**Kick-off: two-robot training cell**

Technical colleges want a cell on which trainees program, run and repair a small handling line. We will build 12 a year. It has a six-axis arm, a SCARA, conveyors and a camera. Trainees also open the robots, so both are ours to design.

**Work**
- Parts circulate between the robots by conveyor without reloading by hand. The camera sees them on the way.
- Arm: 7 kg, centred 50 mm beyond the tool flange, with the wrist centre at least 650 mm from the main axis.
- SCARA: 4 kg, at least 350 mm reach and 120 mm stroke. It must serve every conveyor.
- Conveyors: at least 250 mm wide and 1.1 m long, 10 kg spread over each, 250 mm/s.

**Interfaces**
- Arm flange to ISO 9409-1-31.5-4-M5. SCARA tools clamp on a 16 mm shaft.
- Three 4 mm air hoses and a 12-pole signal line to each tool end. Colleges supply the grippers.
- One 230 V, 16 A single-phase socket.

**Room**
- Dry classroom. Floor space 2.2 x 1.15 m with the doors closed, height 1.9 m, mass up to 500 kg.

**Safety**
- Nobody outside may touch a robot or conveyor while it runs.
- Emergency stops at least 0.6 m above the floor (ISO 13850). Gaps at conveyor rollers under 5 mm (EN 619).
- When a trainee teaches one robot from inside, it moves at 250 mm/s at most and everything else is dead.

**Repair**
- Drive parts that wear can be changed without cutting or re-pinning a cable.
- A robot can be taken off and put back in the same place.
- Every axis can be set to zero again without measuring equipment.
- Axis positions survive three months unplugged.

## Design

**What loads the cell**

The hardest case is the arm stretched level with 7 kg. The load's centre is then 340 + 345 + 80 + 50 = 815 mm from the shoulder joint A2, which makes 7 x 9.81 x 0.815 = 56 N m. I estimate another 50 N m for the links. The SCARA carries its weight on upright axes, so only its lift works against gravity.

**Robots in line, belts on either side**

Two belts run in opposite directions, so parts circulate. The obvious layout puts both robots behind the belts. Each conveyor is 326 mm wide, and the SCARA's base needs 58 mm in front of its axis. The far belt's middle would be 58 + 326 + 163 = 547 mm away, beyond a 400 mm arm. With the SCARA between the belts, each belt's middle is 245 mm from its axis.

The arm stands at the left end on the same centre line, 1,350 mm from the SCARA. Its wrist reaches 717 mm and the SCARA's tool 400 mm. That leaves a strip between them for the camera, whose underside is 438 mm above the front belt.

**A frame that takes the arm's kick**

The bench is welded from 40 x 40 x 3 mm S235 tube on 80 mm high sills. Bolted profile would put a joint that can slip into every load path. The arm's 15 mm plate is bolted to two bearers 150 mm apart. A2's peak torque of 217 N m gives 217 / 0.15 = 1.45 kN on one bearer, or about 1.65 kN with the arm's weight. At the bolt holes, the weakest section, this bends the tube to about 90 N/mm², against a yield of 235. The kick returns with every cycle, so fatigue at these holes and at the bearers' welds still has to be worked out before release.

Each robot's foot sits on one round and one diamond 6 mm pin, so it returns to its place. The diamond pin lets the hole distance be 0.15 mm out.

Six legs with levelling feet lift the sills 100 mm, since shifting 420 kg without a truck can crush a foot. A pallet truck's forks, about 85 mm high, pass on both sides of the middle legs. A welded 1.5 mm floor closes the cabinet, whose live parts could else be reached from below.

**Joints without backlash**

Planetary gearboxes are robust, but 3 arc minutes of play at A2 would move the load by 0.7 mm. I use strain-wave reducers with built-in crossed-roller bearings, and 200 V servos.

| Axis | Needed, N m | Rated / peak, N m |
|---|---|---|
| A2 | 106 | 120 / 217 |
| A3 | 46 | 50 / 107 |
| A4, wrist bent | 10 | 24 / 44 |
| A5 | 10 | 14 / 36 |

A1 and A6 carry little or no gravity load with the part centred. They have 70 and 9.5 N m rated.

At A3 and A5 a motor on the joint's own axis doesn't fit. For A5, motor and reducer take 86 + 27 = 113 mm, and the forearm is 106 mm between its machined faces. Those motors therefore lie further back in the link and drive by belt. Opposite each of the A2, A3 and A5 reducers, a ball bearing on a hollow sleeve supports the link's other side. The sleeve floats, so the reducer alone sets the link along its axis. All six motors have brakes.

A1 turns ±170°. Past that, two hardened 10 mm pins meet. One stands in a steel block clamped with 30 kN on two faces, which slips at about 12 kN. Over 20 mm it absorbs 240 J. I estimate 210 J for the loaded arm at full speed, once its motor no longer drives. Friction can vary by more than that margin, so the slip force is to be tested on a clamped block.

**The SCARA's lift**

One hollow 16 mm shaft is both ball screw and spline, with a 20 mm lead. Its 100 W motor gives 0.32 N m; through the 33:21 belt that is 0.5 N m at the nut, or about 140 N after losses. Load and shaft weigh 43 N. A separate 0.32 N m brake holds about 158 N. J1 and J2 need no brakes. J4's motor has a built-in one: with the power off, the weight puts 43 x 0.02 / 2π = 0.14 N m on the shaft, which could else turn down through the held nut, with only the friction in J4's drive against it. Through the belts' 10.5:1, a brake of 0.32 N m holds 3.4 N m there. The motor is 18 mm longer for it and still fits under the hood.

**Cables through the joints**

An outside loop on the arm would wrap round A1. Six cables and three hoses of 4 mm instead run through a 20 mm tube in A1's hollow reducer, and six lines continue through a 16 mm tube in A4. The tubes turn with the output and keep the cables off the fast input shafts. The harness parts at socket plates in the base and elbow. Its 14 and 10.5 mm plugs pass the tubes one at a time, so a belt comes off without re-pinning. The SCARA's lines arch over in one 34 mm conduit, whose upper gland swivels so that the conduit only bends.

**Conveyors that fit inside the guard**

Each 286 mm belt slides on a 3 mm steel bed between 100 mm rollers at 1,276 mm centres. Ten kilograms at a friction of 0.3 need about 30 N; the drive's 6 N m gives 6 / 0.05 = 120 N. The rollers are crowned by 1 mm on the diameter, which keeps the belt 3 mm clear of each rim. Plates narrow the gaps between belt and deck to about 4 mm, though not yet over the whole width. A gear motor outside the conveyor would stick out through the guard, so the motors lie under the belts and are reached through a 140 x 490 mm hatch from the cabinet.

**Walls rather than a light curtain**

I estimate the stretched arm's inertia at 7.8 kg m². From 420°/s, A1's 127 N m stops it in 7.8 x 7.33 / 127 = 0.45 s. The safety relay therefore removes torque 0.5 s after a stop. A light curtain would have to stand 1.6 m/s x 0.5 s = 0.8 m away, which the floor space doesn't allow. Polycarbonate panes of 4 mm in aluminium profile close all four sides. They weigh about 22 kg, against 45 kg for glass of that thickness, and don't shatter. At 1.78 m an adult can still reach over them to a robot. A roof there would be in the arm's way: with the elbow bent by 60°, A2 alone lifts the tool flange to 1.98 m. The end screw of the front drive shaft turns in a 20 mm hole in the front pane, where a finger could touch it, so a glued aluminium cap covers the hole. The two doors stay bolted until 1 s after the contactors drop. A key selector leaves one robot live for teaching.

**Processes for twelve a year**

- **Robot links:** nine A356 sand castings, milled at the joints, with 3 mm of stock and mostly 1.5° of draft. The upper arm alone would need a 25 kg billet, and its inner room lies behind small openings.
- **Covers:** the arm's are sintered PA12, 2.2 mm thick; the SCARA's hood is printed ABS. Moulds make no sense at this number.
- **Panels, conveyor sides and motor plates:** laser-cut sheet and plate, folded where needed.
- **Discs, sleeves, shafts and the bench's legs:** turned.
- **Bought:** motors, reducers, screw spline, bearings, belts, controllers and switchgear.

**Building and opening it**

The bench is welded and coated first, then takes its feet, the switchgear and the conveyors. Each robot is built aside from its base outward and set on its pins. Panels and guard follow. Pairs of 3 mm marks or pin holes set a joint to within one motor turn, and the encoder gives the rest. One motor turn is 4.4° at A6, so the marks on its wrist and flange must agree to 1.3 mm. At J4 it is 34°, so a hole in the nose cover over the slit of the lower stop collar is enough to find the motor turn. But one turn of J4 is 10.49 motor turns: if the slit stands 17° beside the hole at the encoder's zero, J4 is a whole turn out and must go round once more, which can leave it 0.8° off. Whoever takes that collar off first marks the slit's place on the shaft.

**Check against the brief**

- **Arm:** 717 mm reach for 650 asked, met. 7 kg isn't shown yet: A2 and A3 have only about a tenth in hand, and the links' weight is a guess. It has to be worked out from the model, and their motor temperature is to be tested.
- **SCARA:** 400 mm reach for 350 asked, 150 mm stroke for 120 and both belts served, met; 4 kg met by calculation, with and without power; that the load stays up on the brakes of J3 and J4 is to be tested. Its shaft end rises only 158 mm above the belt, which limits gripper and part height.
- **Conveyors:** 286 mm wide for 250 asked, 1,276 mm between roller centres for 1,100 and 314 mm/s for 250, met. 10 kg needs 30 of the drive's 120 N, met by calculation.
- **Circulation and camera:** circulation is met by the layout. The camera hangs over the front belt, but its lens must take in 22° toward the outer edge to see the full width, which has to be checked before it is ordered.
- **Tool interfaces:** four M5 threads on a 31.5 mm circle, and a 16 mm shaft, met. **Hoses and signal lines:** missed at the tool ends. They stop at ports and sockets on the arm's forearm and the SCARA's hood, and the gripper's own lines run on outside. Each robot needs a set of these lines from there to its tool end, whose slack may limit how far A6 and J4 turn. Its run and length have to be worked out.
- **Supply:** 3,000 W at 230 V is 13 A at a power factor of 1. Below 0.82 it would pass 16 A, so the current at full load is to be tested.
- **Size:** 1,980 x 1,022 x 1,782 mm over handles, caps and feet, within 2,200 x 1,150 x 1,900, met. Stretched upward, the arm would reach 2,076 mm, so its safe zone must keep it below the guard's top.
- **Mass:** about 420 kg estimated of 500 allowed, to be weighed.
- **Keeping people out:** missed at the top, which is open: at 1,782 mm an adult can reach over it to a robot. It needs a clear roof and a sure way to hold the arm under it, which has to be worked out, since fixed stops low enough would keep A2 and A3 from their zero marks. Elsewhere the locked doors, the panes, the cap over the shaft's end and the cabinet's floor keep hands out.
- **Emergency stops:** 790 and 710 mm high, above the 600 asked, met. **Roller gaps:** about 4 mm where a plate's edge faces the belt, met there; missed around it. Openings as wide as 17 mm remain beside the plates' ends, under the outer parts of the idlers' plates, and beside each belt between bed and rollers. Wider and deeper plates, and covers over the belt's edges at the rollers, must bring them all under 5 mm. Their shapes have to be worked out, since they must clear the rollers' rims and follow the idlers by 15 mm either way.
- **Teaching:** provided for in the circuit; the 250 mm/s limit is to be tested.
- **Changing wear parts:** no cable is cut or re-pinned, met. The SCARA's belts do require drawing off a countershaft bearing, which is then renewed.
- **Refitting a robot:** met by the pins; the diamond pin's play lets the arm's flange shift by 0.06 x 795 / 248 = 0.2 mm.
- **Zeroing:** met by marks or pin holes, except at J4. J3 has none, but can be run to a stop collar. J4 can stay 0.8° off, which is still open: pulleys that give it exactly 10.5 motor turns would end that, and have to be found.
- **Three months unplugged:** a 2.6 Ah cell should last 16 months, which assumes a draw of 0.22 mA, to be tested.

Other trade-offs remain. Both robots can reach the panes, and the stretched arm can touch the camera post, so the controllers' safe zones must hold them back. The controller also limits A3 when A4 is turned, and J2 near J1's ends. The SCARA stands on the conveyor sides through rivet nuts, and that stiffness is to be tested.

**The guard's top, the roller gaps, the tool lines and J4's zero are still open**

The model below has no roof over the guard, no wider plates and covers at the rollers, no lines to the tool ends and no pulleys that give J4 exactly 10.5 motor turns. All four hold up its release, as do the sums still to be done for the arm's 7 kg and for fatigue in its bearers.

design.py (build123d, millimetres) builds the pieces and their assembly, and ends with product, the parts list, where each made piece names the folder of its shop programs. Part 1 of 6:

FILE: design.py
"""Training cell: a six-axis arm and a SCARA over two belts, on a welded bench inside a profile guard."""

import math
from bisect import bisect
from collections import namedtuple
from contextlib import contextmanager
from functools import cache, wraps
from itertools import accumulate

from build123d import *


# ---------------------------------------------------------------- standard sizes
PITCH = {3: 0.5, 4: 0.7, 5: 0.8, 6: 1, 8: 1.25, 10: 1.5, 12: 1, 16: 1.5, 20: 1.5, 22: 1.5, 25: 1.5, 40: 1.5}  # from M12, the fine threads of sockets, glands and buttons
CLEAR = {3: 3.4, 4: 4.5, 5: 5.5, 6: 6.6, 8: 9, 10: 11}
CAP_HEAD = {3: 5.5, 4: 7, 5: 8.5, 6: 10, 8: 13, 10: 16}  # ISO 4762
BUTTON_HEAD = {3: 5.7, 4: 7.6, 5: 9.5, 6: 10.5, 8: 14}  # ISO 7380
SUNK_HEAD = 2.24  # ISO 10642, times the thread
RIVET_NUTS = {4: (6, 9), 5: (7, 10), 6: (9, 12)}  # with a flush head: hole, and length when set
LOCK_NUTS = {12: (14, 3), 16: (22, 4), 20: (24, 4), 25: (30, 4), 40: (46, 5)}  # across flats, height
KEYS = {8: (2, 6, 1.2), 12: (4, 8, 2.5), 14: (5, 14, 3), 20: (6, 14, 3.5)}  # DIN 6885 A, by its shaft: width, length, depth of the seat
BEARINGS = {"688": (8, 16, 5), "6004": (20, 42, 12), "6808": (40, 52, 7), "6811": (55, 72, 9), "6818": (90, 115, 13)}
PLAY, WIDE_PLAY = 0.04, 0.14  # of a pilot in its recess; the second where that is over 100 and milled
GRIP = 0.01  # of a bearing's ring on its seat
LEAD = 0.5  # lead-in of bores and spigots
EDGE_BREAK = 0.3  # round the loose panels and the shelf
STOCK = 3  # left on castings for machining
DRAFT = math.tan(math.radians(1.5))
EAR_CUTTER, EAR_FLARE = 18, (24, 6)  # the end mill that runs out inside a fork, and the length and rise of the lead-in that it leaves
# Each robot's foot stands on one round and one diamond pin, whose relieved head lets the holes' distance be 0.15 out
FOOT_PIN, FOOT_PIN_L, FOOT_PIN_IN, DIAMOND_HEAD, DIAMOND_LAND = 6, 20, 12, 5.94, 1
DIAMOND_OVER = 0.02  # of its p6 shank in the plate's reamed H7 hole
MARK_D, MARK_DEPTH = 3, 2.5  # two marks in line set an axis to within one turn of its motor, and the encoder gives the rest

# Servo motors: square, pilot, bolt circle, screw, shaft; the ratings are those of the class
Frame = namedtuple("Frame", "square pilot circle screw shaft flange brake encoder plate_w plate_l plate_t slot_at slot_screw")
FRAMES = {60: Frame(60, 50, 70, 5, 14, 7, 26, 22, 64, 92, 5, 39, 5), 40: Frame(40, 30, 46, 4, 8, 5, 20, 18, 42, 70, 4, 29, 4)}
# One that closes a reducer's grease room has a shaft seal; the one in the wrist has a flying lead in place of a socket
Motor = namedtuple("Motor", "frame watts length shaft_l braked grams sealed flying", defaults=(False, False))
MOTORS = {"400B": Motor(60, 400, 118, 25, True, 1500, sealed=True), "200B": Motor(60, 200, 100, 24, True, 1150), "400": Motor(60, 400, 90, 25, False, 1150, sealed=True),
          "100B": Motor(40, 100, 86, 20, True, 600), "50B": Motor(40, 50, 72, 20, True, 450, sealed=True, flying=True), "100": Motor(40, 100, 68, 25, False, 420, sealed=True)}
SHAFT_FLAT = 0.5
PLUG_TURN = dict(A3=90, A4=-90, A5=90, A6=90, J1=90, J2=90, J3=90, J4=90)  # of the encoder's cap, toward the cable
SLOT_TRAVEL = 4  # of a motor plate, to tension its belt

# Hat-type strain-wave units: the flexspline carries the flange, the circular spline is the output
Wave = namedtuple("Wave", "d length flange cover circle out_d out_circle bore screw count out_count grams")
WAVES = {25: Wave(110, 40, 15, 8, 102, 85, 77, 62, 4, 12, 16, 1500), 20: Wave(90, 34, 12, 6, 84, 70, 62, 50, 3, 12, 16, 850),
         17: Wave(80, 26, 10, 6, 74, 60, 54, 42, 3, 12, 16, 560), 14: Wave(70, 27, 8, 4, 64, 50, 44, 32, 3, 8, 8, 410)}
Reducer = namedtuple("Reducer", "size ratio frame shaft_d shaft_l hollow")
REDUCERS = {"A1": Reducer(25, 50, 0, 34, 26, 24), "A2": Reducer(25, 120, 60, 0, 0, 0), "A3": Reducer(20, 100, 0, 12, 10.3, 0), "A4": Reducer(17, 50, 0, 25, 24, 19),
            "A5": Reducer(14, 100, 0, 8, 7.3, 0), "17": Reducer(17, 80, 40, 0, 0, 0), "J1": Reducer(25, 50, 60, 0, 0, 0)}
CORD, GROOVE_W, GROOVE_DEPTH, GROOVE_LAND = 1.5, 2.1, 1.2, 1.2  # an O-ring in each output face, and one under each motor that sits on a reducer
INPUT_COLLAR, END_RECESS = 1, 1.5  # a solid input shaft's collar, and the recess in its pulley for the end washer
END_SCREWS = {"A3": (4, 14, 1), "A5": (3, 10, 0.8)}  # thread, and the washer's diameter and thickness
CABLE_TUBES, CABLE_TUBE_WALL = {"A1": (22, 5.5), "A4": (18, 12)}, 1  # line the hollow input shafts: diameter, and length of the seat on the output
# Behind each of these tubes the harness parts at a socket plate. Its plugs pass the tube one by one, the thicker ones first
Coupler = namedtuple("Coupler", "flats plug_d plug_l amps grams")
COUPLERS, COUPLER_STUD = {12: Coupler(13, 10.5, 16, 3, 18), 16: Coupler(17, 14, 22, 8, 35)}, 7
# Length of the posts, their places, the couplers' places and threads, and the places of the air unions
SocketPlate = namedtuple("SocketPlate", "post_l posts couplers unions")
SOCKET_PLATES, SOCKET_PLATE_T = {"A1": SocketPlate(70, [(27, -10), (27, 10)], {(-10, 20): 16, (10, 20): 16, (10, 0): 12, (10, -20): 12, (-10, -20): 12, (-10, 0): 12}, []),
                                 "A4": SocketPlate(50, [(-10, 13), (-10, -13)], {(10, y): 12 for y in (-17, 0, 17)}, [(27, y) for y in (-17, 0, 17)])}, 3

# Timing pulleys and their belts are drawn on the pitch line, without teeth
# A hub beside the track (diameter, length, thread) takes two set screws, one on the shaft's flat; the others are keyed, or shrunk on and the small one pinned
Pulley = namedtuple("Pulley", "teeth pitch bore width held hub flanges", defaults=(None, 2))
SMALL_HUB = (16, 6, 3)
PULLEYS = {"46x34": Pulley(48, 3, 34, 11, "screws", (46, 7, 4)), "30x14": Pulley(32, 3, 14, 11, "screws", (26, 7, 4)), "30x12": Pulley(32, 3, 12, 11, "key"),
           "34x25": Pulley(36, 3, 25, 8, "screws", (35, 7, 4)), "17x8": Pulley(18, 3, 8, 8, "screws", SMALL_HUB), "20x8": Pulley(21, 3, 8, 8, "screws", SMALL_HUB),
           "20x8 keyed": Pulley(21, 3, 8, 8, "key"), "14x8": Pulley(15, 3, 8, 8, "screws", SMALL_HUB, 1), "38x8": Pulley(40, 3, 8, 8, "screws", SMALL_HUB),
           "14x8 wide": Pulley(15, 3, 8, 17, "shrunk", (10.5, 10, 0)), "56x30": Pulley(59, 3, 30, 17, "shrunk", None, 0), "32x24": Pulley(33, 3, 24, 8, "screws", (34, 7, 4)),
           "50x20": Pulley(32, 5, 20, 17, "key and screw"), "50x14": Pulley(32, 5, 14, 17, "key and screw")}
TIMING_BELT, CROSS_PIN, CROSS_PIN_Z = 1.4, 2, -5
IDLER_D, IDLER_THROW, IDLER_H, IDLER_PRESS = 18, 2.5, 28, 8.3  # the eccentric that bends J4's second belt in so far at the middle of its throw

# ---------------------------------------------------------------- bench
HALF_L, HALF_D = 950, 450
TUBE, TUBE_WALL, TUBE_R, SILL = 40, 3, 4, 80
TOOL_HOLE = {5: 10, 6: 12, 10: 25}
LEFT_TOP, MID_TOP, RIGHT_TOP, DECK = 818, 735, 878, 2
UPRIGHT_X = (-655, 20, 733)
LEG_X, LEG, FOOT_GAP, LIFT = (-930, 20, 930), (36, 72), 12, 100  # legs and feet lift the sills so far for a pallet truck, whose forks pass on both sides of the middle legs; all heights here count from the sills' underside
LEFT_DECK_END, RIGHT_DECK_START = -638, 756
RAIL_NOTCH_L, RAIL_NOTCH_W, RAIL_NOTCH_R = 12, 29, 6  # in the upper inner corner of the left rails' ends, for the front idler's travel
BEARER_X = (-480, 20, 520)
ROBOT_BEARER_X = (-820, -670)
PANEL, DOOR_T, PANEL_GAP, PANEL_EDGE = 2, 1.5, 1, 20
TAB_W, TAB_L, TAB_T = 30, 35, 5
DOOR_W, DOOR_Z, DOOR_DEPTH, DOOR_GAP, DOOR_PIVOT = 492, (83, 568), 20, 3, 12
LOCK_IN, LOCK_Z, ISOLATOR = 50, (168, 468), (228, 234)
BACKPLATE_Y, BACKPLATE_W, BACKPLATE_FLANGE, BACKPLATE_X, BACKPLATE_SCREW = -200, 498, 34, (-230, 270), 240
BACKPLATE_SHIM = 3  # takes up what the welded frame is out by
RAIL_Z, RAIL_L, RAIL_SCREW = (490, 300), 440, 205  # 35 x 7.5 mounting rails to EN 60715
DRIVE_AT = [(60, 170), (130, 170)]
SHELF_Y, SHELF_SCREW_Y = (-160, 360), (-130, 340)
CONTROLLER, CONTROLLER_X, CONTROLLER_Y = (330, 340, 130), (-230, 270), 100
CONTROLLER_PLUGS = dict(release=-145, pendant=-105, power=-65, signal=-25, control=20, mains=60, data=110, safety=145)
WIRE_HOLES, WIRE_HOLE_D, WIRE_LANE, MAINS_CABLE = [(-120, 620), (120, 620)], 60, -335, 7
EARTH_STUD, FRAME_EARTH, PANEL_EARTH, DOOR_EARTH = (-200, 200), (BEARER_X[1], -385), (70, 160), (310, 234)
BUTTON_Z, REAR_STOP_AT, INLET_AT = 690, (620, 610), (0, 160)  # both emergency stops stand over the 600 mm of ISO 13850
STOP_AT, RESET_AT, MODE_AT, BRAKE_BUTTON_AT, *PENDANTS_AT = [(u, BUTTON_Z) for u in range(350, -1, -70)]  # on the left end, from the corner by the guard doors
ROOF_T, ROOF_TOP, TRAY_Z, TRAY_END = 1.5, MID_TOP - TUBE_R, 640, 792  # the cabinet's roof, which dips under the belts' motors
ROOF_HOLE, SCARA_CABLE_HOLE, SCARA_CABLE_HOLE_D, ENCODER_HOLE = 20, (745, -6), 32, (745, -56)
# Through a hatch in the tray the timing belts are tensioned, and belts, guards and gear motors come out, while the SCARA stays in place
HATCH_X, HATCH, HATCH_LAP, HATCH_SCREW_Y = 637, (140, 490), 18, (-220, 0, 220)

# ---------------------------------------------------------------- conveyors; widths count from the middle of the strip
LINE_Y = -42
SIDE_T, OUTER_FACE, INNER_FACE, BELT_Y, BELT_W, BELT_T = 4, 408, 82, 245, 286, 2
SIDE_X, SIDE_TOP, NOSE_X, NOSE_Z = (-634, 752), 880, -665, 821
NOTCH_X, NOTCH_Z = (672, 744), 873
FOOT_Y = (354, 106)
ROLLER_Z, DRIVE_X, IDLER_X, ROLLER_D, ROLLER_WALL, ROLLER_FLANGE = 832, 700, -576, 100, 3, 108
ROLLER_L, CROWN, CROWN_L = 292, 1, 73  # each end of a roller tapers by so much of its diameter over this length
ROLLER_BORE, AXLE_END, TAKE_UP, BELT_STRETCH = 95.5, 16, 15, 0.003  # the idler travels so far each way from where a new belt has its stretch
NIP_T, NIP_W, NIP_GAP = 2, ROLLER_L - 4, 3.5  # a plate closes the gap behind each roller to less than the 5 mm of EN 619
NIP_TOP, NIP_FOOT_W, NIP_SCREW_X, NIP_SCREW_Y, TRANSFER_SCREW_Z = 842, 186, -712, 70, 865
GUARD_R, GUARD_PAST, GUARD_SLOT, GUARD_POSTS, GUARD_POST_L = 33, 28, 40, (38, 64), 28  # of the guard over each roller's timing belt
SIDE_SCREW_Z, BED_SCREW_X, TAKE_UP_SCREW_X = 857, (-460, -169, 217), (-633, -522)
BED_X, BED_T, BED_DEPTH, TAKE_UP_T = (-497, 640), 3, 40, 10
HOUSING_D, HOUSING_T, HOUSING_CIRCLE, HOUSING_PILOT = 84, 14, 66, 48
GEAR_MOTOR, GEAR_PLATE_SCREWS, ENCODER_POST = (640, 690), [(622, 766), (722, 766)], (645, 845)  # the screws lie on both sides of the guard
STRIP_X, STRIP_W, STRIP_T, STRIP_SCREW_X, STRIP_SCREW_Y = (-625, 532), 184, 8, (-436, 465), 64
CAMERA_X, POST_D, POST_H, ROD_Z, ROD_Y, ROD_X, CAMERA_Y, CAMERA_HOLE = 54, 20, 694, 1400, (-312, 60), 22, -253, (30, -66)
ROD_WALL = 3
CAMERA_CABLE, CAMERA_GROMMET, CAMERA_PLATE_T, TIE_Z = 7, 15, 5, (965, 1315)
CLAMP_CIRCLE = 46
ARM_X, ARM_PLATE, ARM_PLATE_Y = -750, (-110, 100, 15), 150
ARM_CABLE_HOLE, SWITCH_CABLE_HOLE = (-880, 230), (-895, -395)
A1_ACCESS = 90  # under the arm's foot, for the key that tensions A1's belt
SCARA_X, SCARA_PLATE = 600, (533, 735, 80, 12)
SCARA_PLATE_SCREWS = [(x, y) for x in (590, 670) for y in (-STRIP_SCREW_Y, STRIP_SCREW_Y)]

# ---------------------------------------------------------------- guard
# Slot 8 profiles: size, lip, half width behind the lip, depth at which it narrows, half width and depth of the floor
Profile = namedtuple("Profile", "size lip wide narrows floor depth")
PROFILES = {40: Profile(40, 4.3, 10.25, 7.5, 5.5, 12.2), 30: Profile(30, 2.2, 8.25, 4.5, 3.75, 9)}
SLOT, CORE_HOLE, KEY_HOLE = 8.2, 6.8, 6.5
GUARD_Z, GUARD_RAIL_Z, MID_POST_X, CAP_T = (680, 1680), 710, 20, 2
GUARD_BOLT_X, GUARD_BOLT_Y = (-560, 100, 460), (-300, 300)
GUARD_DOOR_W, GUARD_DOOR_Z, GUARD_DOOR_GAP = 450, (735, 1635), 3
GUARD_DOOR_SWING = {"left": 185, "right": 177}  # until the hinge is folded, and until the handle meets the pane
HINGE_Z, HINGE_H, HINGE_PITCH, HINGE_OUT = (815, 1555), 48, 28, 8
HANDLE_Z, HANDLE_PITCH = 1215, 120
# Over each door a locking switch drops its bolt into a striker
DOOR_SWITCH_X = {side: GUARD_DOOR_GAP + GUARD_DOOR_W + 40 - HALF_L + side * 95 for side in (-1, 1)}
DOOR_SWITCH, DOOR_SWITCH_SCREW, BOLT_D, BOLT_OUT, BOLT_TRAVEL = (120, 36, 30), 45, 10, 15, 12
STRIKER_W, STRIKER_T, STRIKER_GAP, STRIKER_TIP = 46, 4, 4, 12
BRACKET_Z, CANTILEVER_Z, CANTILEVER_L = 1612, 1523, 250
PANE_T, PANE_EDGE, GASKET_SQUEEZE = 4, {40: 9, 30: 6}, 0.25  # clear panes reach so far into the slots, in rubber channels whose soft floors give as they warm
PANE_HOLE = 20  # round the end screw of the front drive shaft

# ---------------------------------------------------------------- six-axis arm, from its foot
A2_X, A2_Z, UPPER_ARM, A4_Z, FOREARM, FLANGE_X = 30, 376, 340, 35, 345, 80
A_POSE = dict(A1=2, A2=73, A3=60, A4=0, A5=10, A6=0)
A_RANGE = dict(A1=(-170, 170), A2=(-80, 135), A3=(-100, 160), A4=(-190, 190), A5=(-120, 120), A6=(-360, 360))
WALL = 6

BASE_R, BASE_H, BASE_REAR, BASE_FOOT, BASE_CEILING = 101, 184, -129, 16, 177
BASE_BOLTS = [(x, y) for x in (-80, 80) for y in (-104, 104)]
BASE_PINS, BASE_SPOT_FACE = [(-55, -111), (55, 111)], 19
A1_SEAT, A1_MOTOR_X, A1_SPACER = 180, -72, 30
A1_SPACERS = [(27, -27), (27, 27), (-27, 27), (-27, -27)]
# The plate on the back of each base: height of its middle, size, the window behind it, a corner screw, power and signal plug, their threads, air unions, cell cover
PlugPlate = namedtuple("PlugPlate", "z size window screw plugs threads air cell")
PLUG_PLATES = {"arm": PlugPlate(80, (104, 136), (88, 112), (46, 62), [(15, 12), (-27, 2)], (40, 20), [(u, 46) for u in (-20, 0, 20)], -35),
               "SCARA": PlugPlate(74, (86, 124), (72, 96), (35, 55), [(17, 29), (-20, 10)], (25, 20), [(-20, 37), (6, 3), (26, 3)], -27)}
POWER_PLUG_H, POWER_PLUG_L = 34, 100  # the arm's angled plug: height of its barrel over the plate, and length to the cable
UNION_HEAD, AIR_UNION = 4, (12, 14, 10, 3)  # push-in bulkhead unions: thread, across flats, length of the thread and of the inner collet
CELL_COVER, CELL_COVER_SCREWS = (84, 42), [(-38, 0), (38, 0)]
# Two hardened pins, one under the turntable and one in a block in the base, meet at 171 degrees. The block is clamped with 30 kN on two faces,
# slips at 12 kN, and takes up 240 J on its way along the pocket; the arm brings 210 J with its rated load at full speed
A1_STOP_R, A1_STOP_ROOM, STOP_PIN, STOP_PIN_OUT = 66, (148, 191), 10, 6
HARD_PIN_OVER, STOP_SEAT_UNDER = 0.01, (0.02, 0.03)  # the pins are ground to m6; their seats in the block and in the turntable are reamed under size
STOP_BLOCK, STOP_STRIP_T, STOP_CORNER, STOP_SCREW, STOP_TRAVEL, STOP_FLOOR = (16, 42, 12), 5, 5, 13, 20, 6
BASE_MARK_Z = 168
RING_D, RING_Z, RING_PILOT = 200, (186, 196), 150
RING_SCREWS = [(x, y) for x in (-24, 0, 24) for y in (-88, 88)]

# Rows of a link: place along it, its two edges, half its width, and how square its section is
SHOULDER_ROWS = [(191, -100, 100, 100, 2), (215, -99, 100, 100, 2), (255, -86, 100, 102, 2.5), (300, -69, 106, 104, 3.6), (345, -57, 113, 104, 4.6), (376, -54, 114, 104, 5)]
SHOULDER_END = (84, 2)
DOME = [(108, 190), (100, 216), (84, 255), (60, 285), (30, 298)]
EAR_IN, EAR_OUT, LEDGE = 68, 82, 247
SHOULDER_SCREWS = [(A2_X + 31, A2_Z + 65), (A2_X - 40, A2_Z + 60), (91, 316), (-46, 316), (52, 262), (-42, 262)]
SHOULDER_WINDOW = (6, 264, 44, 20)
DISC_D, DISC_T, DISC_CIRCLE, DISC_SCREWS, DISC_PILOT = 130, 6, 121, 12, 112

UPPER_ROWS = [(0, -71, 71, 74, 6), (45, -58, 76, 74, 6), (90, -40, 80, 74, 6), (140, -36, 78, 74, 6), (200, -42, 69, 74, 6), (270, -54, 61, 74, 6), (340, -60, 60, 74, 6)]
UPPER_ENDS = ((71, 2), (60, 2))
UPPER_SIDE, UPPER_GAP, UPPER_CROTCH = 66, 55, 228
UPPER_COVER_ROWS = [(136, -28, 70, 30, 4), (200, -34, 61, 30, 4), (270, -46, 53, 30, 4), (340, -53, 53, 30, 4)]
UPPER_COVER_ENDS = ((32, 2.6), (53, 2))
UPPER_SCREWS = [(142, 60), (150, -22), (222, 50), (222, -30), (292, 44), (292, -41)]
A2_SEAT, A3_SEAT, A3_MOTOR, A3_PLATE = -42, -63, (172, 16), -62
UPPER_EARS, FOLD_ROOM = (245, 392), 3  # how far the fork is milled, and the gap to the forearm when A3 is folded
A2_MARK_R, A3_MARK = 66, (40, 35)  # under the left covers, a pin passes with A2 at 0 and A3 at -90

ELBOW_ROWS = [(-45, -35, 84, 52, 3), (0, -38, 91, 53, 3), (40, -30, 90, 54, 2.5), (62, -20, 89, 54, 2.1), (79, -19, 89, 54, 2)]
ELBOW_END = (44, 2)
ELBOW_SIDE, ELBOW_BARREL, ELBOW_FRONT, ELBOW_REAR = 54, 46, 75, -50
ELBOW_SCREWS = [(y, z) for y in (-36, 36) for z in (-6, 56)]
A4_SEAT, A4_MOTOR_Z, A4_SPACER = 60, -3, 28
A4_SPACERS = [(0, -24), (0, 24)]
ELBOW_TOP, ELBOW_SLOT = 89, (60, 8, 30)
ROOT_D, ROOT_L, ROOT_CIRCLE, ROOT_FLANGE, ROOT_BORE, DRIVER_HOLE = 84, 16, 72, 8, 62, 12

FOREARM_ROWS = [(-273, -54, 54, 54, 2), (-255, -55, 55, 58, 2.2), (-225, -55, 55, 66, 3), (-170, -51, 51, 70, 4), (-90, -46, 46, 70, 5), (0, -44, 44, 70, 6)]
FOREARM_END = (44, 3.2)
FOREARM_ROOT, FOREARM_SIDE, FOREARM_GAP, FOREARM_BOSS, FOREARM_COVER_X, FOREARM_CROTCH = -269, 53, 44, 33, -236, -68
FOREARM_SCREWS = [(-218, 30), (-218, -30), (-84, 35), (-84, -35), (29, 29), (29, -29)]
AIR_PORTS = [(x, y) for x in (-205, -191, -177, -163) for y in (-24, -12)]
AIR_PORT = (10, 5)  # length of the thread and of the barb under it
USER_SOCKET, FOREARM_TOP, FOREARM_PAD = (-168, 20), 54, 39
FOREARM_MARK_X, FOREARM_OVAL, FOREARM_SLOT = -256, (-58, 20, 12), (-186, -37, 26, 8)
A5_SEAT, A5_MOTOR_X, A5_PLATE = -49, -150, -46
FOREARM_EARS, BUNG_X = (-42, 31), (-87, -77)
A6_PLUG_X, CLIP_X, CLIP_REACH, CLIP_T = -82, -58, 10, 1  # the plug on the flying lead of A6 lies in a clip under the left cover

WRIST_ROWS = [(0, -37, 37, 36, 5), (16, -38, 38, 38, 3.5), (28, -42, 42, 42, 2.3), (36, -44, 44, 43, 2), (50, -44, 44, 43, 2)]
WRIST_END = (37, 2)
WRIST_SIDE, WRIST_FRONT, A6_SEAT = 32, 46, 44
WRIST_FLAT, WRIST_MARK_Y, WRIST_BAND = 41.5, (20, 38.5), (39, 13)
# ISO 9409-1-31.5-4-M5 tool flange
TOOL_SPIGOT, TOOL_BORE, TOOL_CIRCLE, TOOL_PIN = 40, 20, 31.5, 5

# Cable sleeves opposite the reducers: bearing, link's face, ear's face, shank, bore, flange, its thickness, bolt circle, screw
Sleeve = namedtuple("Sleeve", "bearing inner outer shank bore flange thick circle screw")
SLEEVES = {"A2": Sleeve("6818", UPPER_SIDE, EAR_OUT, 96, 82, 116, 4, 106, 4), "A3": Sleeve("6811", ELBOW_SIDE, UPPER_SIDE, 73, 47, 90, 4, 82, 4),
           "A5": Sleeve("6808", WRIST_SIDE, FOREARM_SIDE, 53, 33, 67, 3, 60.5, 3)}
FLOATING = [size.bearing for size in SLEEVES.values()]
COVER_WALL, COVER_GRIP = 2.2, 3

# ---------------------------------------------------------------- SCARA, heights from its foot
INNER_ARM, OUTER_ARM, STROKE, QUILL_DOWN, SCREW_LEAD = 225, 175, 150, 99, 20
S_POSE = dict(J1=-7, J2=16, J4=0)
S_RANGE = dict(J1=(-132, 132), J2=(-141, 141), J4=(-360, 360))
S_BASE_R, S_BASE_H, S_BASE_REAR, S_FOOT, J1_SEAT, S_GLAND_X = 50, 143, -122, 10, 141, -98
RISER_M, RISER_BORE, RISER_L, RISER_IN = 25, 21, 90, 10  # a threaded steel pipe holds the conduit's root above the inner arm
S_BOLTS = [(40, -54), (40, 54), (-100, -63), (-100, 63)]
S_PINS = [(-45, -63), (-20, 63)]
J1_STOPS, J1_MARK_Z = [(-109, -28), (-109, 28)], (135, 168)
J2_MARK_R, J2_MARK_TURN = 60, 135  # a pin passes through the inner arm into the outer one at this angle
INNER_Z, INNER_HUB, INNER_R, INNER_CAP, INNER_EDGE = (174, 206), 162, (56, 47), 104, 3
OUTER_PLAN = [(OUTER_ARM, 0, 48), (28, 20, 42), (-44, 19, 10), (-44, -19, 10), (28, -20, 42)]
OUTER_Z, OUTER_FLOOR, OUTER_LIP, OUTER_REAR, J2_SEAT, BUMPER_X = (217, 238), 227, 252, -44, 220, 95
HOOD_TOP, HOOD_WALL, HOOD_SCREW_Z, TOWER_D, TOWER_TOP = 414, 2.4, 245, 54, 355
HOOD_FRONT = [(235, 285), (100, 345), (80, HOOD_TOP)]
HOOD_CREASE = (1.8, 358)  # the upper flanks stand back from the knee, and run out at this height
HOOD_REAR_SCREWS = [(y, z) for y in (-13, 13) for z in (305, 384)]
BRACKET_T, BRACKET_W, BRACKET_SCREWS = 3, 38, [(-9, 228), (9, 228)]
GLAND_SCREW, LAMP_AT, SOCKET_AT, COUPLINGS = 27, (42, 2), (40, -20), [(61, y) for y in (-20, 0, 20)]
SWIVEL_Z, SWIVEL_TURN = 10, 245  # the hood's gland turns with the conduit, which would else take the twist of J1 and J2
RELEASE_AT = (36, 22)
BOARD_AT, ARM_BOARD, CELL_BOARD = 345, (34, 76), (64, 36)
ARM_BOARD_PLUGS = {"harness": (0, 24), "lamp": (-9, -15), "button": (9, -15), "brake": (0, -24)}
CELL_BOARD_PLUG, CELL_PEGS = (12, 13), [(-23.25, 6), (23.25, -6)]
DRIVE_PLATE_Z, DRIVE_PLATE_T = 277, 6
DRIVE_POSTS, DRIVE_POST_D, POST_SPIGOT = [(34, -50), (34, 50), (191, -32), (191, 32)], 10, (7, 4)
J3_MOTOR, J4_MOTOR, COUNTERSHAFT, BRAKE_CIRCLE, BRAKE_TURN, BRAKE_SEAT = (58, 24), (58, -24), (111, -26), 37, 72, 21.5
LOW_BELT, HIGH_BELT = 237, 268
ANVIL_HOLE, ANVIL_BUNG_L = 13, 4  # here the press's anvil backs the countershaft and its lower inner ring, so that the balls bear nothing; a bung then shuts it
QUILL_D, QUILL_Z, QUILL_PLAIN, COLLAR_T, NOSE_D, NOSE_Z0, NUT_CIRCLE = 16, (47, 391), 32, 8, 78, 175, 51
COLLAR_SLIT, COLLAR_PINCH_AT = 1, (11.5, 2.5)  # the stop collars clamp the hardened quill all round
NOSE_SCREW_Z = 209


# ================================================================ modelling helpers
WAYS = {"+X": ((0, 1, 0), (1, 0, 0)), "-X": ((0, 1, 0), (-1, 0, 0)), "+Y": ((1, 0, 0), (0, 1, 0)), "-Y": ((1, 0, 0), (0, -1, 0)),
        "+Z": ((1, 0, 0), (0, 0, 1)), "-Z": ((1, 0, 0), (0, 0, -1))}
Feature = namedtuple("Feature", "kind spot size")
_features = [[]]


def piece(function):
    """Builds a piece once, and keeps its list of machined features with it."""
    @cache
    @wraps(function)
    def build(*args):
        _features.append([])
        shape = function(*args)
        shape.features = _features.pop()
        return shape
    return build


def note(kind, spots, **size):
    _features[-1] += [Feature(kind, spot, size) for spot in spots]


def at(x=0, y=0, z=0, way="+Z"):
    """A spot on a face that looks that way."""
    return Plane((x, y, z), *WAYS[way]).location


def ring(spot, circle, count, start=0):
    return [spot * Rot(0, 0, start + k * 360 / count) * Pos(circle / 2, 0) for k in range(count)]


def grid(spot, points):
    return [spot * Pos(*point) for point in points]


def on_side(y, points):
    """Spots (x, z) on a link's side face at y."""
    return [at(x, y, z, "+Y" if y > 0 else "-Y") for x, z in points]


def rod(spot, d, z0, z1, d1=None):
    """A cylinder, or a cone to d1, along the spot's axis."""
    plane = Plane(spot * Pos(0, 0, min(z0, z1)))
    if d1 is None:
        return Solid.make_cylinder(d / 2, abs(z1 - z0), plane)
    return Solid.make_cone(*((d / 2, d1 / 2) if z1 > z0 else (d1 / 2, d / 2)), abs(z1 - z0), plane)


def slab(x0, x1, y0, y1, z0, z1):
    return Solid.make_box(abs(x1 - x0), abs(y1 - y0), abs(z1 - z0), Plane((min(x0, x1), min(y0, y1), min(z0, z1))))


def hull(circles, grow=0, z=0):
    """The outline round circles (x, y, r) that are listed anticlockwise; one with a negative r presses on it from outside."""
    discs = [(Vector(x, y, z), r + grow) for x, y, r in circles]
    pairs = list(zip(discs, discs[1:] + discs[:1]))
    normals = [math.atan2((b - a).Y, (b - a).X) - math.acos((p - q) / (b - a).length) for (a, p), (b, q) in pairs]
    out = lambda angle: Vector(math.cos(angle), math.sin(angle))
    edges = []
    for ((a, p), (b, q)), before, after in zip(pairs, normals[-1:] + normals, normals):
        middle = before + (after - before) % math.copysign(math.tau, p) / 2
        edges += [Edge.make_three_point_arc(a + out(before) * p, a + out(middle) * p, a + out(after) * p), Edge.make_line(a + out(after) * p, b + out(after) * q)]
    return Wire(edges)


def corners(x0, x1, y0, y1, r):
    return [(x1 - r, y0 + r, r), (x1 - r, y1 - r, r), (x0 + r, y1 - r, r), (x0 + r, y0 + r, r)]


def prism(circles, z0, z1, grow=0, draft=0):
    """The hull of circles from z0 to z1, narrowing by draft on the way."""
    if not draft:
        return Solid.extrude(Face(hull(circles, grow, z0)), Vector(0, 0, z1 - z0))
    return Solid.make_loft([hull(circles, grow, z0), hull(circles, grow - draft * abs(z1 - z0), z1)], ruled=True)


def revolved(profile):
    """A profile (r, z) revolved about Z."""
    with BuildPart() as part:
        with BuildSketch(Plane.XZ):
            Polygon(*profile, align=None)
        revolve(axis=Axis.Z)
    return part.part


def folded(points, t, r, x0, x1):
    """Sheet of thickness t along a line of points (y, z) that runs through its middle, bent to the inside radius r, from x0 to x1."""
    with BuildPart() as part:
        with BuildSketch(Plane.YZ.offset(x0)):
            with BuildLine():
                FilletPolyline(*points, radius=r + t / 2)
            trace(line_width=t)
        extrude(amount=x1 - x0)
    return part.part


def cut(*solids):
    add(list(solids), mode=Mode.SUBTRACT)


def pierce(spots, d, depth):
    """Holes that come with the blank: cut by the laser, printed or bought."""
    cut(*(rod(spot, d, 0, -depth) for spot in spots))


def drill(spots, d, depth, sink=0, ream=False):
    note("drill", spots, d=d, depth=depth, sink=sink, ream=ream)
    pierce(spots, d, depth)
    if sink:
        cut(*(rod(spot, d, (d - sink) / 2, 2, sink + 4) for spot in spots))


def mark(spots, above=0):
    """Blind holes by which an axis is set to its zero; on a cast face the spots stand so far above it."""
    note("drill", spots, d=MARK_D, depth=MARK_DEPTH + above, sink=0, ream=False, blind=True)
    r, depth = MARK_D / 2, MARK_DEPTH + above
    cut(*(spot * revolved([(0, -depth - 0.6 * r), (r, -depth), (r, 0), (0, 0)]) for spot in spots))


def tap(spots, m, depth, through=False):
    """Tapped holes; a blind one is drilled three pitches deeper."""
    note("tap", spots, m=m, depth=depth, through=through)
    pierce(spots, m, depth)
    if not through:
        pierce(spots, m - PITCH[m], depth + 3 * PITCH[m])


def riveted(spots, m, t):
    """Holes for rivet nuts, where a wall is too thin for a thread."""
    drill(spots, RIVET_NUTS[m][0], t)
    note("nut", spots, m=m)


def bore(spots, d, depth, fit=False):
    """Round pockets; one that fits is finished to size and has a lead-in."""
    note("bore", spots, d=d, depth=depth, fit=fit)
    pierce(spots, d, depth)
    if fit:
        cut(*(rod(spot, d, -LEAD, 0, d + 2 * LEAD) for spot in spots))


def reamed(spots, d, depth):
    """Blind seats; a flat drill goes a little deeper than the reamer."""
    bore(spots, d - 0.2, depth + 0.5)
    note("ream", spots, d=d, depth=depth)
    pierce(spots, d, depth)


def round_over(circles, z, r, grow):
    """Rounds the edge of a milled top face at z, whose outline is the hull of these circles."""
    note("round_over", [at(z=z)], circles=circles, r=r, grow=grow)
    add(blunted(prism(circles, 0, z, grow), r, -1), mode=Mode.INTERSECT)


def break_edges(sheet):
    """Chamfers a flat sheet's outline on both faces."""
    under, top = (sheet.faces().sort_by(Axis.Z)[end].outer_wire() for end in (0, -1))
    note("edge_break", [Location()], blank=sheet, outline=under)
    chamfer(under.edges() + top.edges(), EDGE_BREAK)


def pocket(spot, w, h, r, depth):
    note("pocket", [spot], w=w, h=h, r=r, depth=depth)
    cut(spot * prism(corners(-w / 2, w / 2, -h / 2, h / 2, r), -depth, 0))


def face(spot, x0, x1, y0, y1, rise=STOCK + 3):
    """Mills away all that stands above the spot within these limits."""
    note("face", [spot], box=(x0, x1, y0, y1), rise=rise)
    cut(spot * slab(x0, x1, y0, y1, 0, rise))


def back_face(spot, d, eye, depth, width=2 * STOCK):
    """Faces the back of a flange, through its eye."""
    note("back_face", [spot], d=d, eye=eye, depth=depth, width=width)
    cut(rod(spot, d, -depth, -depth - width))


def ears(x0, x1, half, reach):
    """Mills the inside of a fork that opens toward +X, half from above and half from below, with a lead-in from x1."""
    r, (run, rise) = EAR_CUTTER / 2, EAR_FLARE
    path = [(x1 + run, half - r + rise), (x1, half - r), (x0, half - r)]
    note("ears", [at(), at(way="-Z")], path=path)
    cut(*(prism([(a, -b, r), (a, b, r), (p, q, r), (p, -q, r)], -reach, reach) for (a, b), (p, q) in zip(path, path[1:])))


def key_seat(spot, shaft):
    w, length, depth = KEYS[shaft]
    pocket(spot, w, length, w / 2 - 0.1, depth)


def turned(*profile):
    """A turned body about Z. A corner is (diameter, z), or (diameter, z, chamfer)."""
    points = []
    for before, corner, after in zip(profile[-1:] + profile, profile, profile[1:] + profile[:1]):
        here = Vector(corner[0] / 2, corner[1])
        ends = [here + (Vector(p[0] / 2, p[1]) - here).normalized() * corner[2] for p in (before, after)] if len(corner) > 2 else [here]
        points += [(round(p.X, 4), round(p.Y, 4)) for p in ends]
    note("turn", [Location()], profile=points)
    add(revolved(points))


def mirrored(profile):
    return [(d, -z, *edge) for d, z, *edge in profile[::-1]]


def section(x, u0, u1, w, n, slant):
    """A link's outline across X: from u0 to u1, w to each side of the parting, with draft; n is 2 for an ellipse and 6 for nearly a square."""
    middle, half, edges = (u0 + u1) / 2, (u1 - u0) / 2, []
    lean = min(DRAFT * w * slant, 0.6 * half)
    for high in (w, -w):
        turns = [k * math.pi / 400 for k in range(401)]
        rise = [abs(math.sin(t)) ** (2 / n) if 0 < k < 400 else 0 for k, t in enumerate(turns)]
        fine = [Vector(x, middle + (half - lean * r) * math.copysign(abs(math.cos(t)) ** (2 / n), math.cos(t)), high * r) for t, r in zip(turns, rise)]
        run = [0, *accumulate((b - a).length for a, b in zip(fine, fine[1:]))]
        spots = [(bisect(run, s := run[-1] * k / 16) - 1, s) for k in range(1, 16)]
        points = [fine[0], *(fine[i] + (fine[i + 1] - fine[i]) * ((s - run[i]) / (run[i + 1] - run[i])) for i, s in spots), fine[-1]]
        ways = [Vector(0, -lean, way * high).normalized() * (run[-1] / 16) for way in (1, -1)]
        edges.append(Edge.make_spline(points, ways, parameters=list(range(17)), scale=False))
    return Wire(edges)


def closing(row, depth, square):
    """Rows that round an end off over depth, like a pillow with draft."""
    x, u0, u1, w, n = row
    middle, lean, rows = (u0 + u1) / 2, 1.5 * DRAFT * w / abs(depth), []
    for f in (0.995, 0.98, 0.95, 0.9, 0.82, 0.72, 0.6, 0.48, 0.36, 0.25, 0.16, 0.1):
        t = (1 - f ** square) ** (1 / square)
        share = next(k / 1000 for k in range(1000, 99, -1) if k == 100 or (1 - (k / 1000) ** n) ** (1 / n) * (1 - lean * k / 1000) >= t)
        rows.append((x + depth * t, middle + (u0 - middle) * f, middle + (u1 - middle) * f, w * share, n))
    return rows


def even(rows, count=34):
    """Rows at even steps, on curves that pass through the given ones and never overshoot them."""
    steps = [math.hypot(b[0] - a[0], max(abs(v - u) for u, v in zip(a[1:4], b[1:4]))) for a, b in zip(rows, rows[1:])]
    rates = [[(v - u) / h for u, v in zip(a, b)] for a, b, h in zip(rows, rows[1:], steps)]
    slopes = [rates[0], *([2 * p * q / (p + q) if p * q > 0 else 0 for p, q in zip(a, b)] for a, b in zip(rates, rates[1:])), rates[-1]]
    out = []
    for i in range(count):
        s, k = i * sum(steps) / (count - 1), 0
        while k < len(steps) - 1 and s > steps[k]:
            s, k = s - steps[k], k + 1
        t, h = s / steps[k], steps[k]
        out.append([(1 + 2 * t) * (1 - t) ** 2 * a + t * (1 - t) ** 2 * h * p + t * t * (3 - 2 * t) * b + t * t * (t - 1) * h * q
                    for a, b, p, q in zip(rows[k], rows[k + 1], slopes[k], slopes[k + 1])])
    return out


def sculpted(rows, start=None, end=None, wall=0, plane=Plane.XZ):
    """A link's smooth body through its rows, or with wall the room inside it. An end is (depth, squareness), or open."""
    rows = [(x, u0 + wall, u1 - wall, w - wall, n) for x, u0, u1, w, n in rows]
    if start:
        rows = closing(rows[0], wall - start[0], start[1])[::-1] + rows
    if end:
        rows = rows + closing(rows[-1], end[0] - wall, end[1])
    rows = even(rows)
    slants = [math.hypot(1, (b[2] - b[1] - a[2] + a[1]) / 2 / (b[0] - a[0])) for a, b in zip(rows[:1] + rows, rows[1:] + rows[-1:])]
    return Solid.make_loft([plane * section(*row, slant) for row, slant in zip(rows, slants)])


def cover_screws(spots, m, reach):
    """Recessed screw holes of a cover, from its seat outward."""
    cut(*(rod(spot, CLEAR[m], -1, reach) for spot in spots))
    cut(*(rod(spot, CAP_HEAD[m] + 1, COVER_GRIP, reach) for spot in spots))


def flange_circle(spot, size):
    return ring(spot, WAVES[size].circle, WAVES[size].count, 22.5 if WAVES[size].count == 8 else 0)


def half_circle(spot):
    """J2 and A6 take every second flange screw, whose friction holds 73 N m."""
    return flange_circle(spot, 17)[1::2]


def output_circle(spot, size):
    return ring(spot, WAVES[size].out_circle, WAVES[size].out_count)


def sleeve_circle(spot, axis):
    return ring(spot, SLEEVES[axis].circle, 4, 45)


def motor_circle(spot, frame):
    return ring(spot, FRAMES[frame].circle, 4 if frame == 60 else 2, 45)


def plug_screws(spot, robot):
    u, v = PLUG_PLATES[robot].screw
    return grid(spot, [(-u, -v), (-u, v), (u, -v), (u, v)])


def plate_slots(spot, frame):
    return grid(spot, [(side * FRAMES[frame].slot_at, 0) for side in (-1, 1)])


# ================================================================ bench
INSIDE = 2 * (HALF_D - TUBE)


def tube(x0, x1, high=TUBE, mitre=False):
    """Steel tube along X; a mitred one is longest at -Y."""
    note("saw", [Location()], section={"type": "box", "w": TUBE, "h": high, "wall": TUBE_WALL, "r": TUBE_R}, x0=x0, x1=x1, mitre=mitre)
    with BuildPart() as part:
        with BuildSketch(Plane.YZ.offset(x0)):
            RectangleRounded(TUBE, high, TUBE_R)
            RectangleRounded(TUBE - 2 * TUBE_WALL, high - 2 * TUBE_WALL, TUBE_R - TUBE_WALL, mode=Mode.SUBTRACT)
        extrude(amount=x1 - x0)
        if mitre:
            with BuildSketch():
                Polygon((x0, -TUBE / 2), (x1, -TUBE / 2), (x1 - TUBE, TUBE / 2), (x0 + TUBE, TUBE / 2), align=None)
            extrude(amount=high, both=True, mode=Mode.INTERSECT)
    add(part.part)


def door_edge(side):
    """Where a cabinet door's free edge is."""
    return UPRIGHT_X[1] + side * (TUBE / 2 + DOOR_GAP)


def door_pivot(side):
    return door_edge(side) + side * (DOOR_W - DOOR_PIVOT)


@piece
def make_sill(half, pivots=False):
    with BuildPart() as sill:
        tube(-half, half, SILL, mitre=True)
        if pivots:
            riveted([at(door_pivot(side), DOOR_PIVOT - TUBE / 2, SILL / 2) for side in (-1, 1)], 6, TUBE_WALL)
    return sill.part


RIGHT_RAIL_X = RIGHT_DECK_START + 4
PLAIN_TUBES = {"Left upright": LEFT_TOP - TUBE - SILL, "Middle upright": MID_TOP - TUBE - SILL, "Right upright": RIGHT_TOP - TUBE - SILL,
               "Left rail": HALF_L + UPRIGHT_X[0] + TUBE / 2, "Right rail": HALF_L - RIGHT_RAIL_X}


@piece
def make_tube(name):
    with BuildPart() as part:
        tube(0, PLAIN_TUBES[name])
        if name == "Left rail":
            corner = at(PLAIN_TUBES[name], TUBE / 2, TUBE / 2)
            pocket(corner * Pos(0, RAIL_NOTCH_R - RAIL_NOTCH_W / 2), 2 * RAIL_NOTCH_L, RAIL_NOTCH_W + 2 * RAIL_NOTCH_R, RAIL_NOTCH_R, RAIL_NOTCH_W)
    return part.part


def bolt_holes(spots, m):
    """Through the wall that is clamped; the head or nut comes in through a wider hole in the wall opposite."""
    drill(spots, CLEAR[m], TUBE_WALL)
    drill([spot * Pos(0, 0, -TUBE) * Rot(180, 0, 0) for spot in spots], TOOL_HOLE[m], TUBE_WALL)


@piece
def make_mid_rail(side):
    with BuildPart() as rail:
        tube(UPRIGHT_X[0] + TUBE / 2, UPRIGHT_X[2] + TUBE / 2)
        bolt_holes([across(side, TUBE / 2, x, GUARD_RAIL_Z - MID_TOP + TUBE / 2) for x in GUARD_BOLT_X], 6)
    return rail.part


@piece
def make_lintel(side):
    with BuildPart() as lintel:
        tube(*sorted((UPRIGHT_X[1] + side * TUBE / 2, UPRIGHT_X[1 + side] - side * TUBE / 2)))
        riveted([at(door_pivot(side), DOOR_PIVOT - PANEL - TUBE / 2, -TUBE / 2, "-Z")], 6, TUBE_WALL)
    return lintel.part


BACKPLATE_SCREW_Y = BACKPLATE_Y - BACKPLATE_FLANGE + 13
BELTS_Y = [LINE_Y + side * BELT_Y for side in (-1, 1)]
NIP_SCREWS_Y = [y + side * NIP_SCREW_Y for y in BELTS_Y for side in (-1, 1)]


@piece
def make_cross_tube(kind):
    """Runs from the front to the rear of the bench; its X is the bench's Y."""
    top, under = at(z=TUBE / 2), at(z=-TUBE / 2, way="-Z")
    plates = [(BACKPLATE_SCREW_Y, y) for y in (-10, 10)]
    with BuildPart() as part:
        tube(-INSIDE / 2, INSIDE / 2)
        if kind == "end":
            bolt_holes([at(y, TUBE / 2, 0, "+Y") for y in GUARD_BOLT_Y], 6)
        if kind == "upper":
            bolt_holes(grid(top, [(LINE_Y + side * y, 0) for side in (-1, 1) for y in FOOT_Y]), 6)
            riveted(grid(under, plates), 5, TUBE_WALL)
        if kind == "floor":
            riveted(grid(top, plates + [(y, 0) for y in SHELF_SCREW_Y]), 5, TUBE_WALL)
        if kind == "robot":
            bolt_holes(grid(top, [(LINE_Y + side * (ARM_PLATE_Y - 14), 0) for side in (-1, 1)]), 10)
        if kind == "deck":
            bolt_holes([at(y, TUBE / 2, TRANSFER_SCREW_Z - RIGHT_TOP + TUBE / 2, "+Y") for y in NIP_SCREWS_Y], 5)
    return part.part


@piece
def make_tab(tapped=True):
    with BuildPart() as tab:
        add(slab(0, TAB_L, -TAB_W / 2, TAB_W / 2, -TAB_T, 0))
        if tapped:
            tap([at(PANEL_GAP + PANEL_EDGE)], 5, TAB_T, through=True)
    return tab.part


def panel_screws(u0, u1, z1, door=0):
    points = [(u, z) for u in (u0 + PANEL_GAP + PANEL_EDGE, u1 - PANEL_GAP - PANEL_EDGE) for z in (SILL + PANEL_GAP + PANEL_EDGE, z1 - PANEL_GAP - PANEL_EDGE)]
    return [p for k, p in enumerate(points) if k != {0: None, 1: 0, -1: 2}[door]]


# The openings of the bench: from, to and top
BAYS = {"left": (-HALF_L + TUBE, UPRIGHT_X[0] - TUBE / 2, LEFT_TOP - TUBE), "mid left": (UPRIGHT_X[0] + TUBE / 2, UPRIGHT_X[1] - TUBE / 2, MID_TOP - TUBE),
        "mid right": (UPRIGHT_X[1] + TUBE / 2, UPRIGHT_X[2] - TUBE / 2, MID_TOP - TUBE), "right": (UPRIGHT_X[2] + TUBE / 2, HALF_L - TUBE, RIGHT_TOP - TUBE),
        "left end": (-INSIDE / 2, INSIDE / 2, LEFT_TOP - TUBE), "right end": (-INSIDE / 2, INSIDE / 2, RIGHT_TOP - TUBE)}

@piece
def make_panel(bay, door=0):
    u0, u1, z1 = BAYS[bay]
    top = at(z=PANEL)
    with BuildPart() as panel:
        add(slab(u0 + PANEL_GAP, u1 - PANEL_GAP, SILL + PANEL_GAP, z1 - PANEL_GAP, 0, PANEL))
        if door:
            cut(slab(UPRIGHT_X[1], door_edge(door) + door * (DOOR_W + DOOR_GAP), 0, DOOR_Z[1] + DOOR_GAP, 0, PANEL))
        pierce(grid(top, panel_screws(u0, u1, z1, door)), CLEAR[5] + 0.5, PANEL)
        if bay == "left end":
            pierce(grid(top, [STOP_AT, RESET_AT, MODE_AT, BRAKE_BUTTON_AT]), 22.3, PANEL)  # 22 mm buttons to IEC 60947-5-1
            pierce(grid(top, PENDANTS_AT), 20.3, PANEL)
            pierce(grid(top, [INLET_AT]), 16.3, PANEL)
        if bay == "mid right" and not door:
            pierce(grid(top, [REAR_STOP_AT]), 22.3, PANEL)
        break_edges(panel.part)
    return panel.part


@piece
def make_cabinet_door(side):
    """A tray that faces -Y, from its free edge at x = 0."""
    low, high = DOOR_Z
    t, relief = DOOR_T, 2 * DOOR_T + 0.5
    x0, x1 = sorted((0, side * DOOR_W))
    with BuildPart() as door:
        add(folded([(DOOR_DEPTH, low + t / 2), (t / 2, low + t / 2), (t / 2, high - t / 2), (DOOR_DEPTH, high - t / 2)], t, t, x0 + relief, x1 - relief))
        add(Rot(0, 90, 0) * folded([(DOOR_DEPTH, x0 + t / 2), (t / 2, x0 + t / 2), (t / 2, x1 - t / 2), (DOOR_DEPTH, x1 - t / 2)], t, t, -high + relief, -low - relief))
        pierce([at(side * LOCK_IN, 0, z, "-Y") for z in LOCK_Z], 16.3, t)
        pierce([at(side * (DOOR_W - DOOR_PIVOT), DOOR_PIVOT, z, way) for z, way in ((low, "-Z"), (high, "+Z"))], 8.25, t)
        if side > 0:
            pierce([at(ISOLATOR[0], 0, ISOLATOR[1], "-Y")], 22.3, t)
    return door.part


ARM_PLATE_BOLTS = [(x - ARM_X, side * (ARM_PLATE_Y - 14)) for x in ROBOT_BEARER_X for side in (-1, 1)]


@piece
def make_deck(side):
    with BuildPart() as deck:
        add(slab(side * HALF_L, LEFT_DECK_END if side < 0 else RIGHT_DECK_START, -HALF_D, HALF_D, 0, DECK))
        if side < 0:
            pierce(grid(at(ARM_X, LINE_Y, DECK), ARM_PLATE_BOLTS), 12, DECK)
            pierce([at(ARM_X, LINE_Y, DECK)], A1_ACCESS, DECK)
            pierce([at(*ARM_CABLE_HOLE, DECK)], 36, DECK)
            pierce([at(*SWITCH_CABLE_HOLE, DECK)], 12, DECK)
            cut(*(slab(ROBOT_BEARER_X[1] + TUBE / 2, LEFT_DECK_END, y - ROLLER_L / 2 - 6, y + ROLLER_L / 2 + 6, 0, DECK) for y in BELTS_Y))  # for the idlers' travel
            riveted([at(NIP_SCREW_X, y, DECK) for y in NIP_SCREWS_Y], 5, DECK)
    return deck.part


CAMERA_ROOF_HOLE = (BACKPLATE_X[0] + WIRE_HOLES[1][0], LINE_Y + CAMERA_HOLE[1])
TRAY_HOLES = [(GEAR_MOTOR[0], LINE_Y + side * 284) for side in (-1, 1)] + [ENCODER_HOLE]  # beside the hatch, for the leads of the belts' motors and encoders
HATCH_SPOT = at(HATCH_X, LINE_Y, TRAY_Z - ROOF_T, "-Z")
HATCH_SCREWS = [(side * (HATCH[0] + HATCH_LAP) / 2, y) for side in (-1, 1) for y in HATCH_SCREW_Y]


@piece
def make_roof(bay):
    """Closes the cabinet between two conveyor bearers"""
    with BuildPart() as roof:
        add(slab(BEARER_X[bay] + TUBE / 2, BEARER_X[bay + 1] - TUBE / 2, -INSIDE / 2, INSIDE / 2, ROOF_TOP - ROOF_T, ROOF_TOP))
        if bay == 0:
            pierce([at(*CAMERA_ROOF_HOLE, ROOF_TOP)], ROOF_HOLE, ROOF_T)
    return roof.part


@piece
def make_roof_step():
    """Rises from the first conveyor bearer to the bearer under the left deck"""
    x, z = ROBOT_BEARER_X[1] + (TUBE + ROOF_T) / 2, ROOF_TOP - ROOF_T / 2
    with BuildPart() as roof:
        add(Rot(0, 0, -90) * folded([(x, LEFT_TOP - TUBE + 12), (x, z), (BEARER_X[0] - TUBE / 2, z)], ROOF_T, ROOF_T, -INSIDE / 2, INSIDE / 2))
    return roof.part


@piece
def make_roof_tray():
    """Passes under the belts' drives, from the last conveyor bearer to the right deck and from panel to panel"""
    x0, x1, z, half = BEARER_X[2] + (TUBE + ROOF_T) / 2, TRAY_END - ROOF_T / 2, TRAY_Z - ROOF_T / 2, HALF_D - PANEL - PANEL_GAP
    with BuildPart() as tray:
        add(Rot(0, 0, -90) * folded([(x0, MID_TOP - TUBE / 2), (x0, z), (x1, z), (x1, RIGHT_TOP - TUBE)], ROOF_T, ROOF_T, -half, half))
        for side in (-1, 1):
            cut(slab(UPRIGHT_X[2] - TUBE / 2 - 1, UPRIGHT_X[2] + TUBE / 2 + 1, side * INSIDE / 2, side * HALF_D, z - 5, z + 5))
            cut(slab(x0 - 5, x0 + 5, side * (INSIDE / 2 - 1), side * HALF_D, MID_TOP - TUBE - 1, MID_TOP))
        pierce(grid(at(z=TRAY_Z), TRAY_HOLES), ROOF_HOLE, ROOF_T)
        pierce([at(*SCARA_CABLE_HOLE, TRAY_Z)], SCARA_CABLE_HOLE_D, ROOF_T)
        with BuildSketch(HATCH_SPOT):
            RectangleRounded(*HATCH, 10)
        extrude(amount=-ROOF_T, mode=Mode.SUBTRACT)
        riveted(grid(HATCH_SPOT, HATCH_SCREWS), 4, ROOF_T)
    return tray.part


@piece
def make_hatch():
    """Closes the tray from the cabinet"""
    with BuildPart() as hatch:
        with BuildSketch():
            RectangleRounded(*(size + 2 * HATCH_LAP for size in HATCH), 8)
        extrude(amount=ROOF_T)
        pierce(grid(at(z=ROOF_T), HATCH_SCREWS), CLEAR[4] + 0.5, ROOF_T)
    return hatch.part


@piece
def make_cabinet_floor():
    """Closes the bench under the floor bearers"""
    top = SILL - TUBE
    with BuildPart() as floor:
        add(slab(TUBE - HALF_L, HALF_L - TUBE, -INSIDE / 2, INSIDE / 2, top - ROOF_T, top))
    return floor.part


@piece
def make_leg():
    """Hangs under a sill at z = 0."""
    d, length = LEG
    with BuildPart() as leg:
        turned((0, -length), (d, -length, 1), (d, 0), (0, 0))
        tap([at(z=-length, way="-Z")], 10, 36)
    return leg.part


@piece
def make_arm_plate():
    x0, x1, t = ARM_PLATE
    with BuildPart() as plate:
        add(prism(corners(x0, x1, -ARM_PLATE_Y, ARM_PLATE_Y, 8), 0, t))
        pierce([at(z=t)], A1_ACCESS + 6, t)
        drill(grid(at(z=t), ARM_PLATE_BOLTS), CLEAR[10], t)
        tap(grid(at(z=t), BASE_BOLTS), 10, t, through=True)
        drill(grid(at(z=t), BASE_PINS), FOOT_PIN, t, ream=True)
    return plate.part


@piece
def make_scara_plate():
    x0, x1, half, t = SCARA_PLATE
    foot = at(SCARA_X, 0, t) * Rot(0, 0, 180)
    with BuildPart() as plate:
        add(prism(corners(x0, x1, -half, half, 4), 0, t))
        drill(grid(at(z=t), SCARA_PLATE_SCREWS), CLEAR[6], t, sink=SUNK_HEAD * 6)
        tap(grid(foot, S_BOLTS), 8, t, through=True)
        drill(grid(foot, S_PINS), FOOT_PIN, t, ream=True)
    return plate.part


@piece
def make_backplate():
    low, high, front = SILL + 1, MID_TOP - TUBE - BACKPLATE_SHIM - 1, at(y=BACKPLATE_Y - 2, way="-Y")
    with BuildPart() as plate:
        add(folded([(BACKPLATE_Y - BACKPLATE_FLANGE, low), (BACKPLATE_Y - 1, low), (BACKPLATE_Y - 1, high), (BACKPLATE_Y - BACKPLATE_FLANGE, high)], 2, 2, -BACKPLATE_W / 2, BACKPLATE_W / 2))
        for z in (low, high):
            pierce([at(side * BACKPLATE_SCREW, BACKPLATE_SCREW_Y, z + 1) for side in (-1, 1)], CLEAR[5] + 0.5, 2)
        pierce(grid(front, WIRE_HOLES), WIRE_HOLE_D, 2)
        riveted(grid(front, [EARTH_STUD]), 5, 2)
        riveted(grid(front, [(side * RAIL_SCREW, z) for z in RAIL_Z for side in (-1, 1)] + [(x, z + v) for x, z in DRIVE_AT for v in (-74, 74)]), 4, 2)
    return plate.part


SHELF_SCREWS = [(x, y) for x in BEARER_X for y in SHELF_SCREW_Y]
CONTROLLER_FEET = [(side * (CONTROLLER[0] / 2 + 10), side * 120) for side in (-1, 1)]


@piece
def make_shelf():
    with BuildPart() as shelf:
        add(slab(BEARER_X[0] - TUBE / 2, BEARER_X[2] + TUBE / 2, *SHELF_Y, 0, 2))
        pierce(grid(at(z=2), SHELF_SCREWS), CLEAR[5] + 0.5, 2)
        for x in CONTROLLER_X:
            riveted(grid(at(x, CONTROLLER_Y, 2), CONTROLLER_FEET), 4, 2)
        break_edges(shelf.part)
    return shelf.part


# ================================================================ conveyors
BED_TOP = ROLLER_Z + ROLLER_D / 2
STRIP_Z = BED_TOP + BELT_T
BETWEEN = OUTER_FACE - INNER_FACE - 2 * SIDE_T


def across(side, y, x=0, z=0, out=1):
    """A spot on the front (side -1) or rear conveyor at y from the strip's middle; it looks away from the strip, or with out -1 toward it."""
    return at(x, side * y, z, "+Y" if side * out > 0 else "-Y")


def side_holes(side, y, out, nose):
    """The nose and the holes that the outer and the inner side have alike."""
    add(slab(nose, SIDE_X[0], side * y, side * (y - out * SIDE_T), NOSE_Z, SIDE_TOP - (out < 0) * 8))
    pierce([across(side, y, x, SIDE_SCREW_Z, out) for x in BED_SCREW_X + TAKE_UP_SCREW_X], CLEAR[6], SIDE_T)
    pierce([across(side, y, DRIVE_X, ROLLER_Z, out)], HOUSING_PILOT + 0.2, SIDE_T)
    riveted(ring(across(side, y, DRIVE_X, ROLLER_Z, out), HOUSING_CIRCLE, 4), 5, SIDE_T)
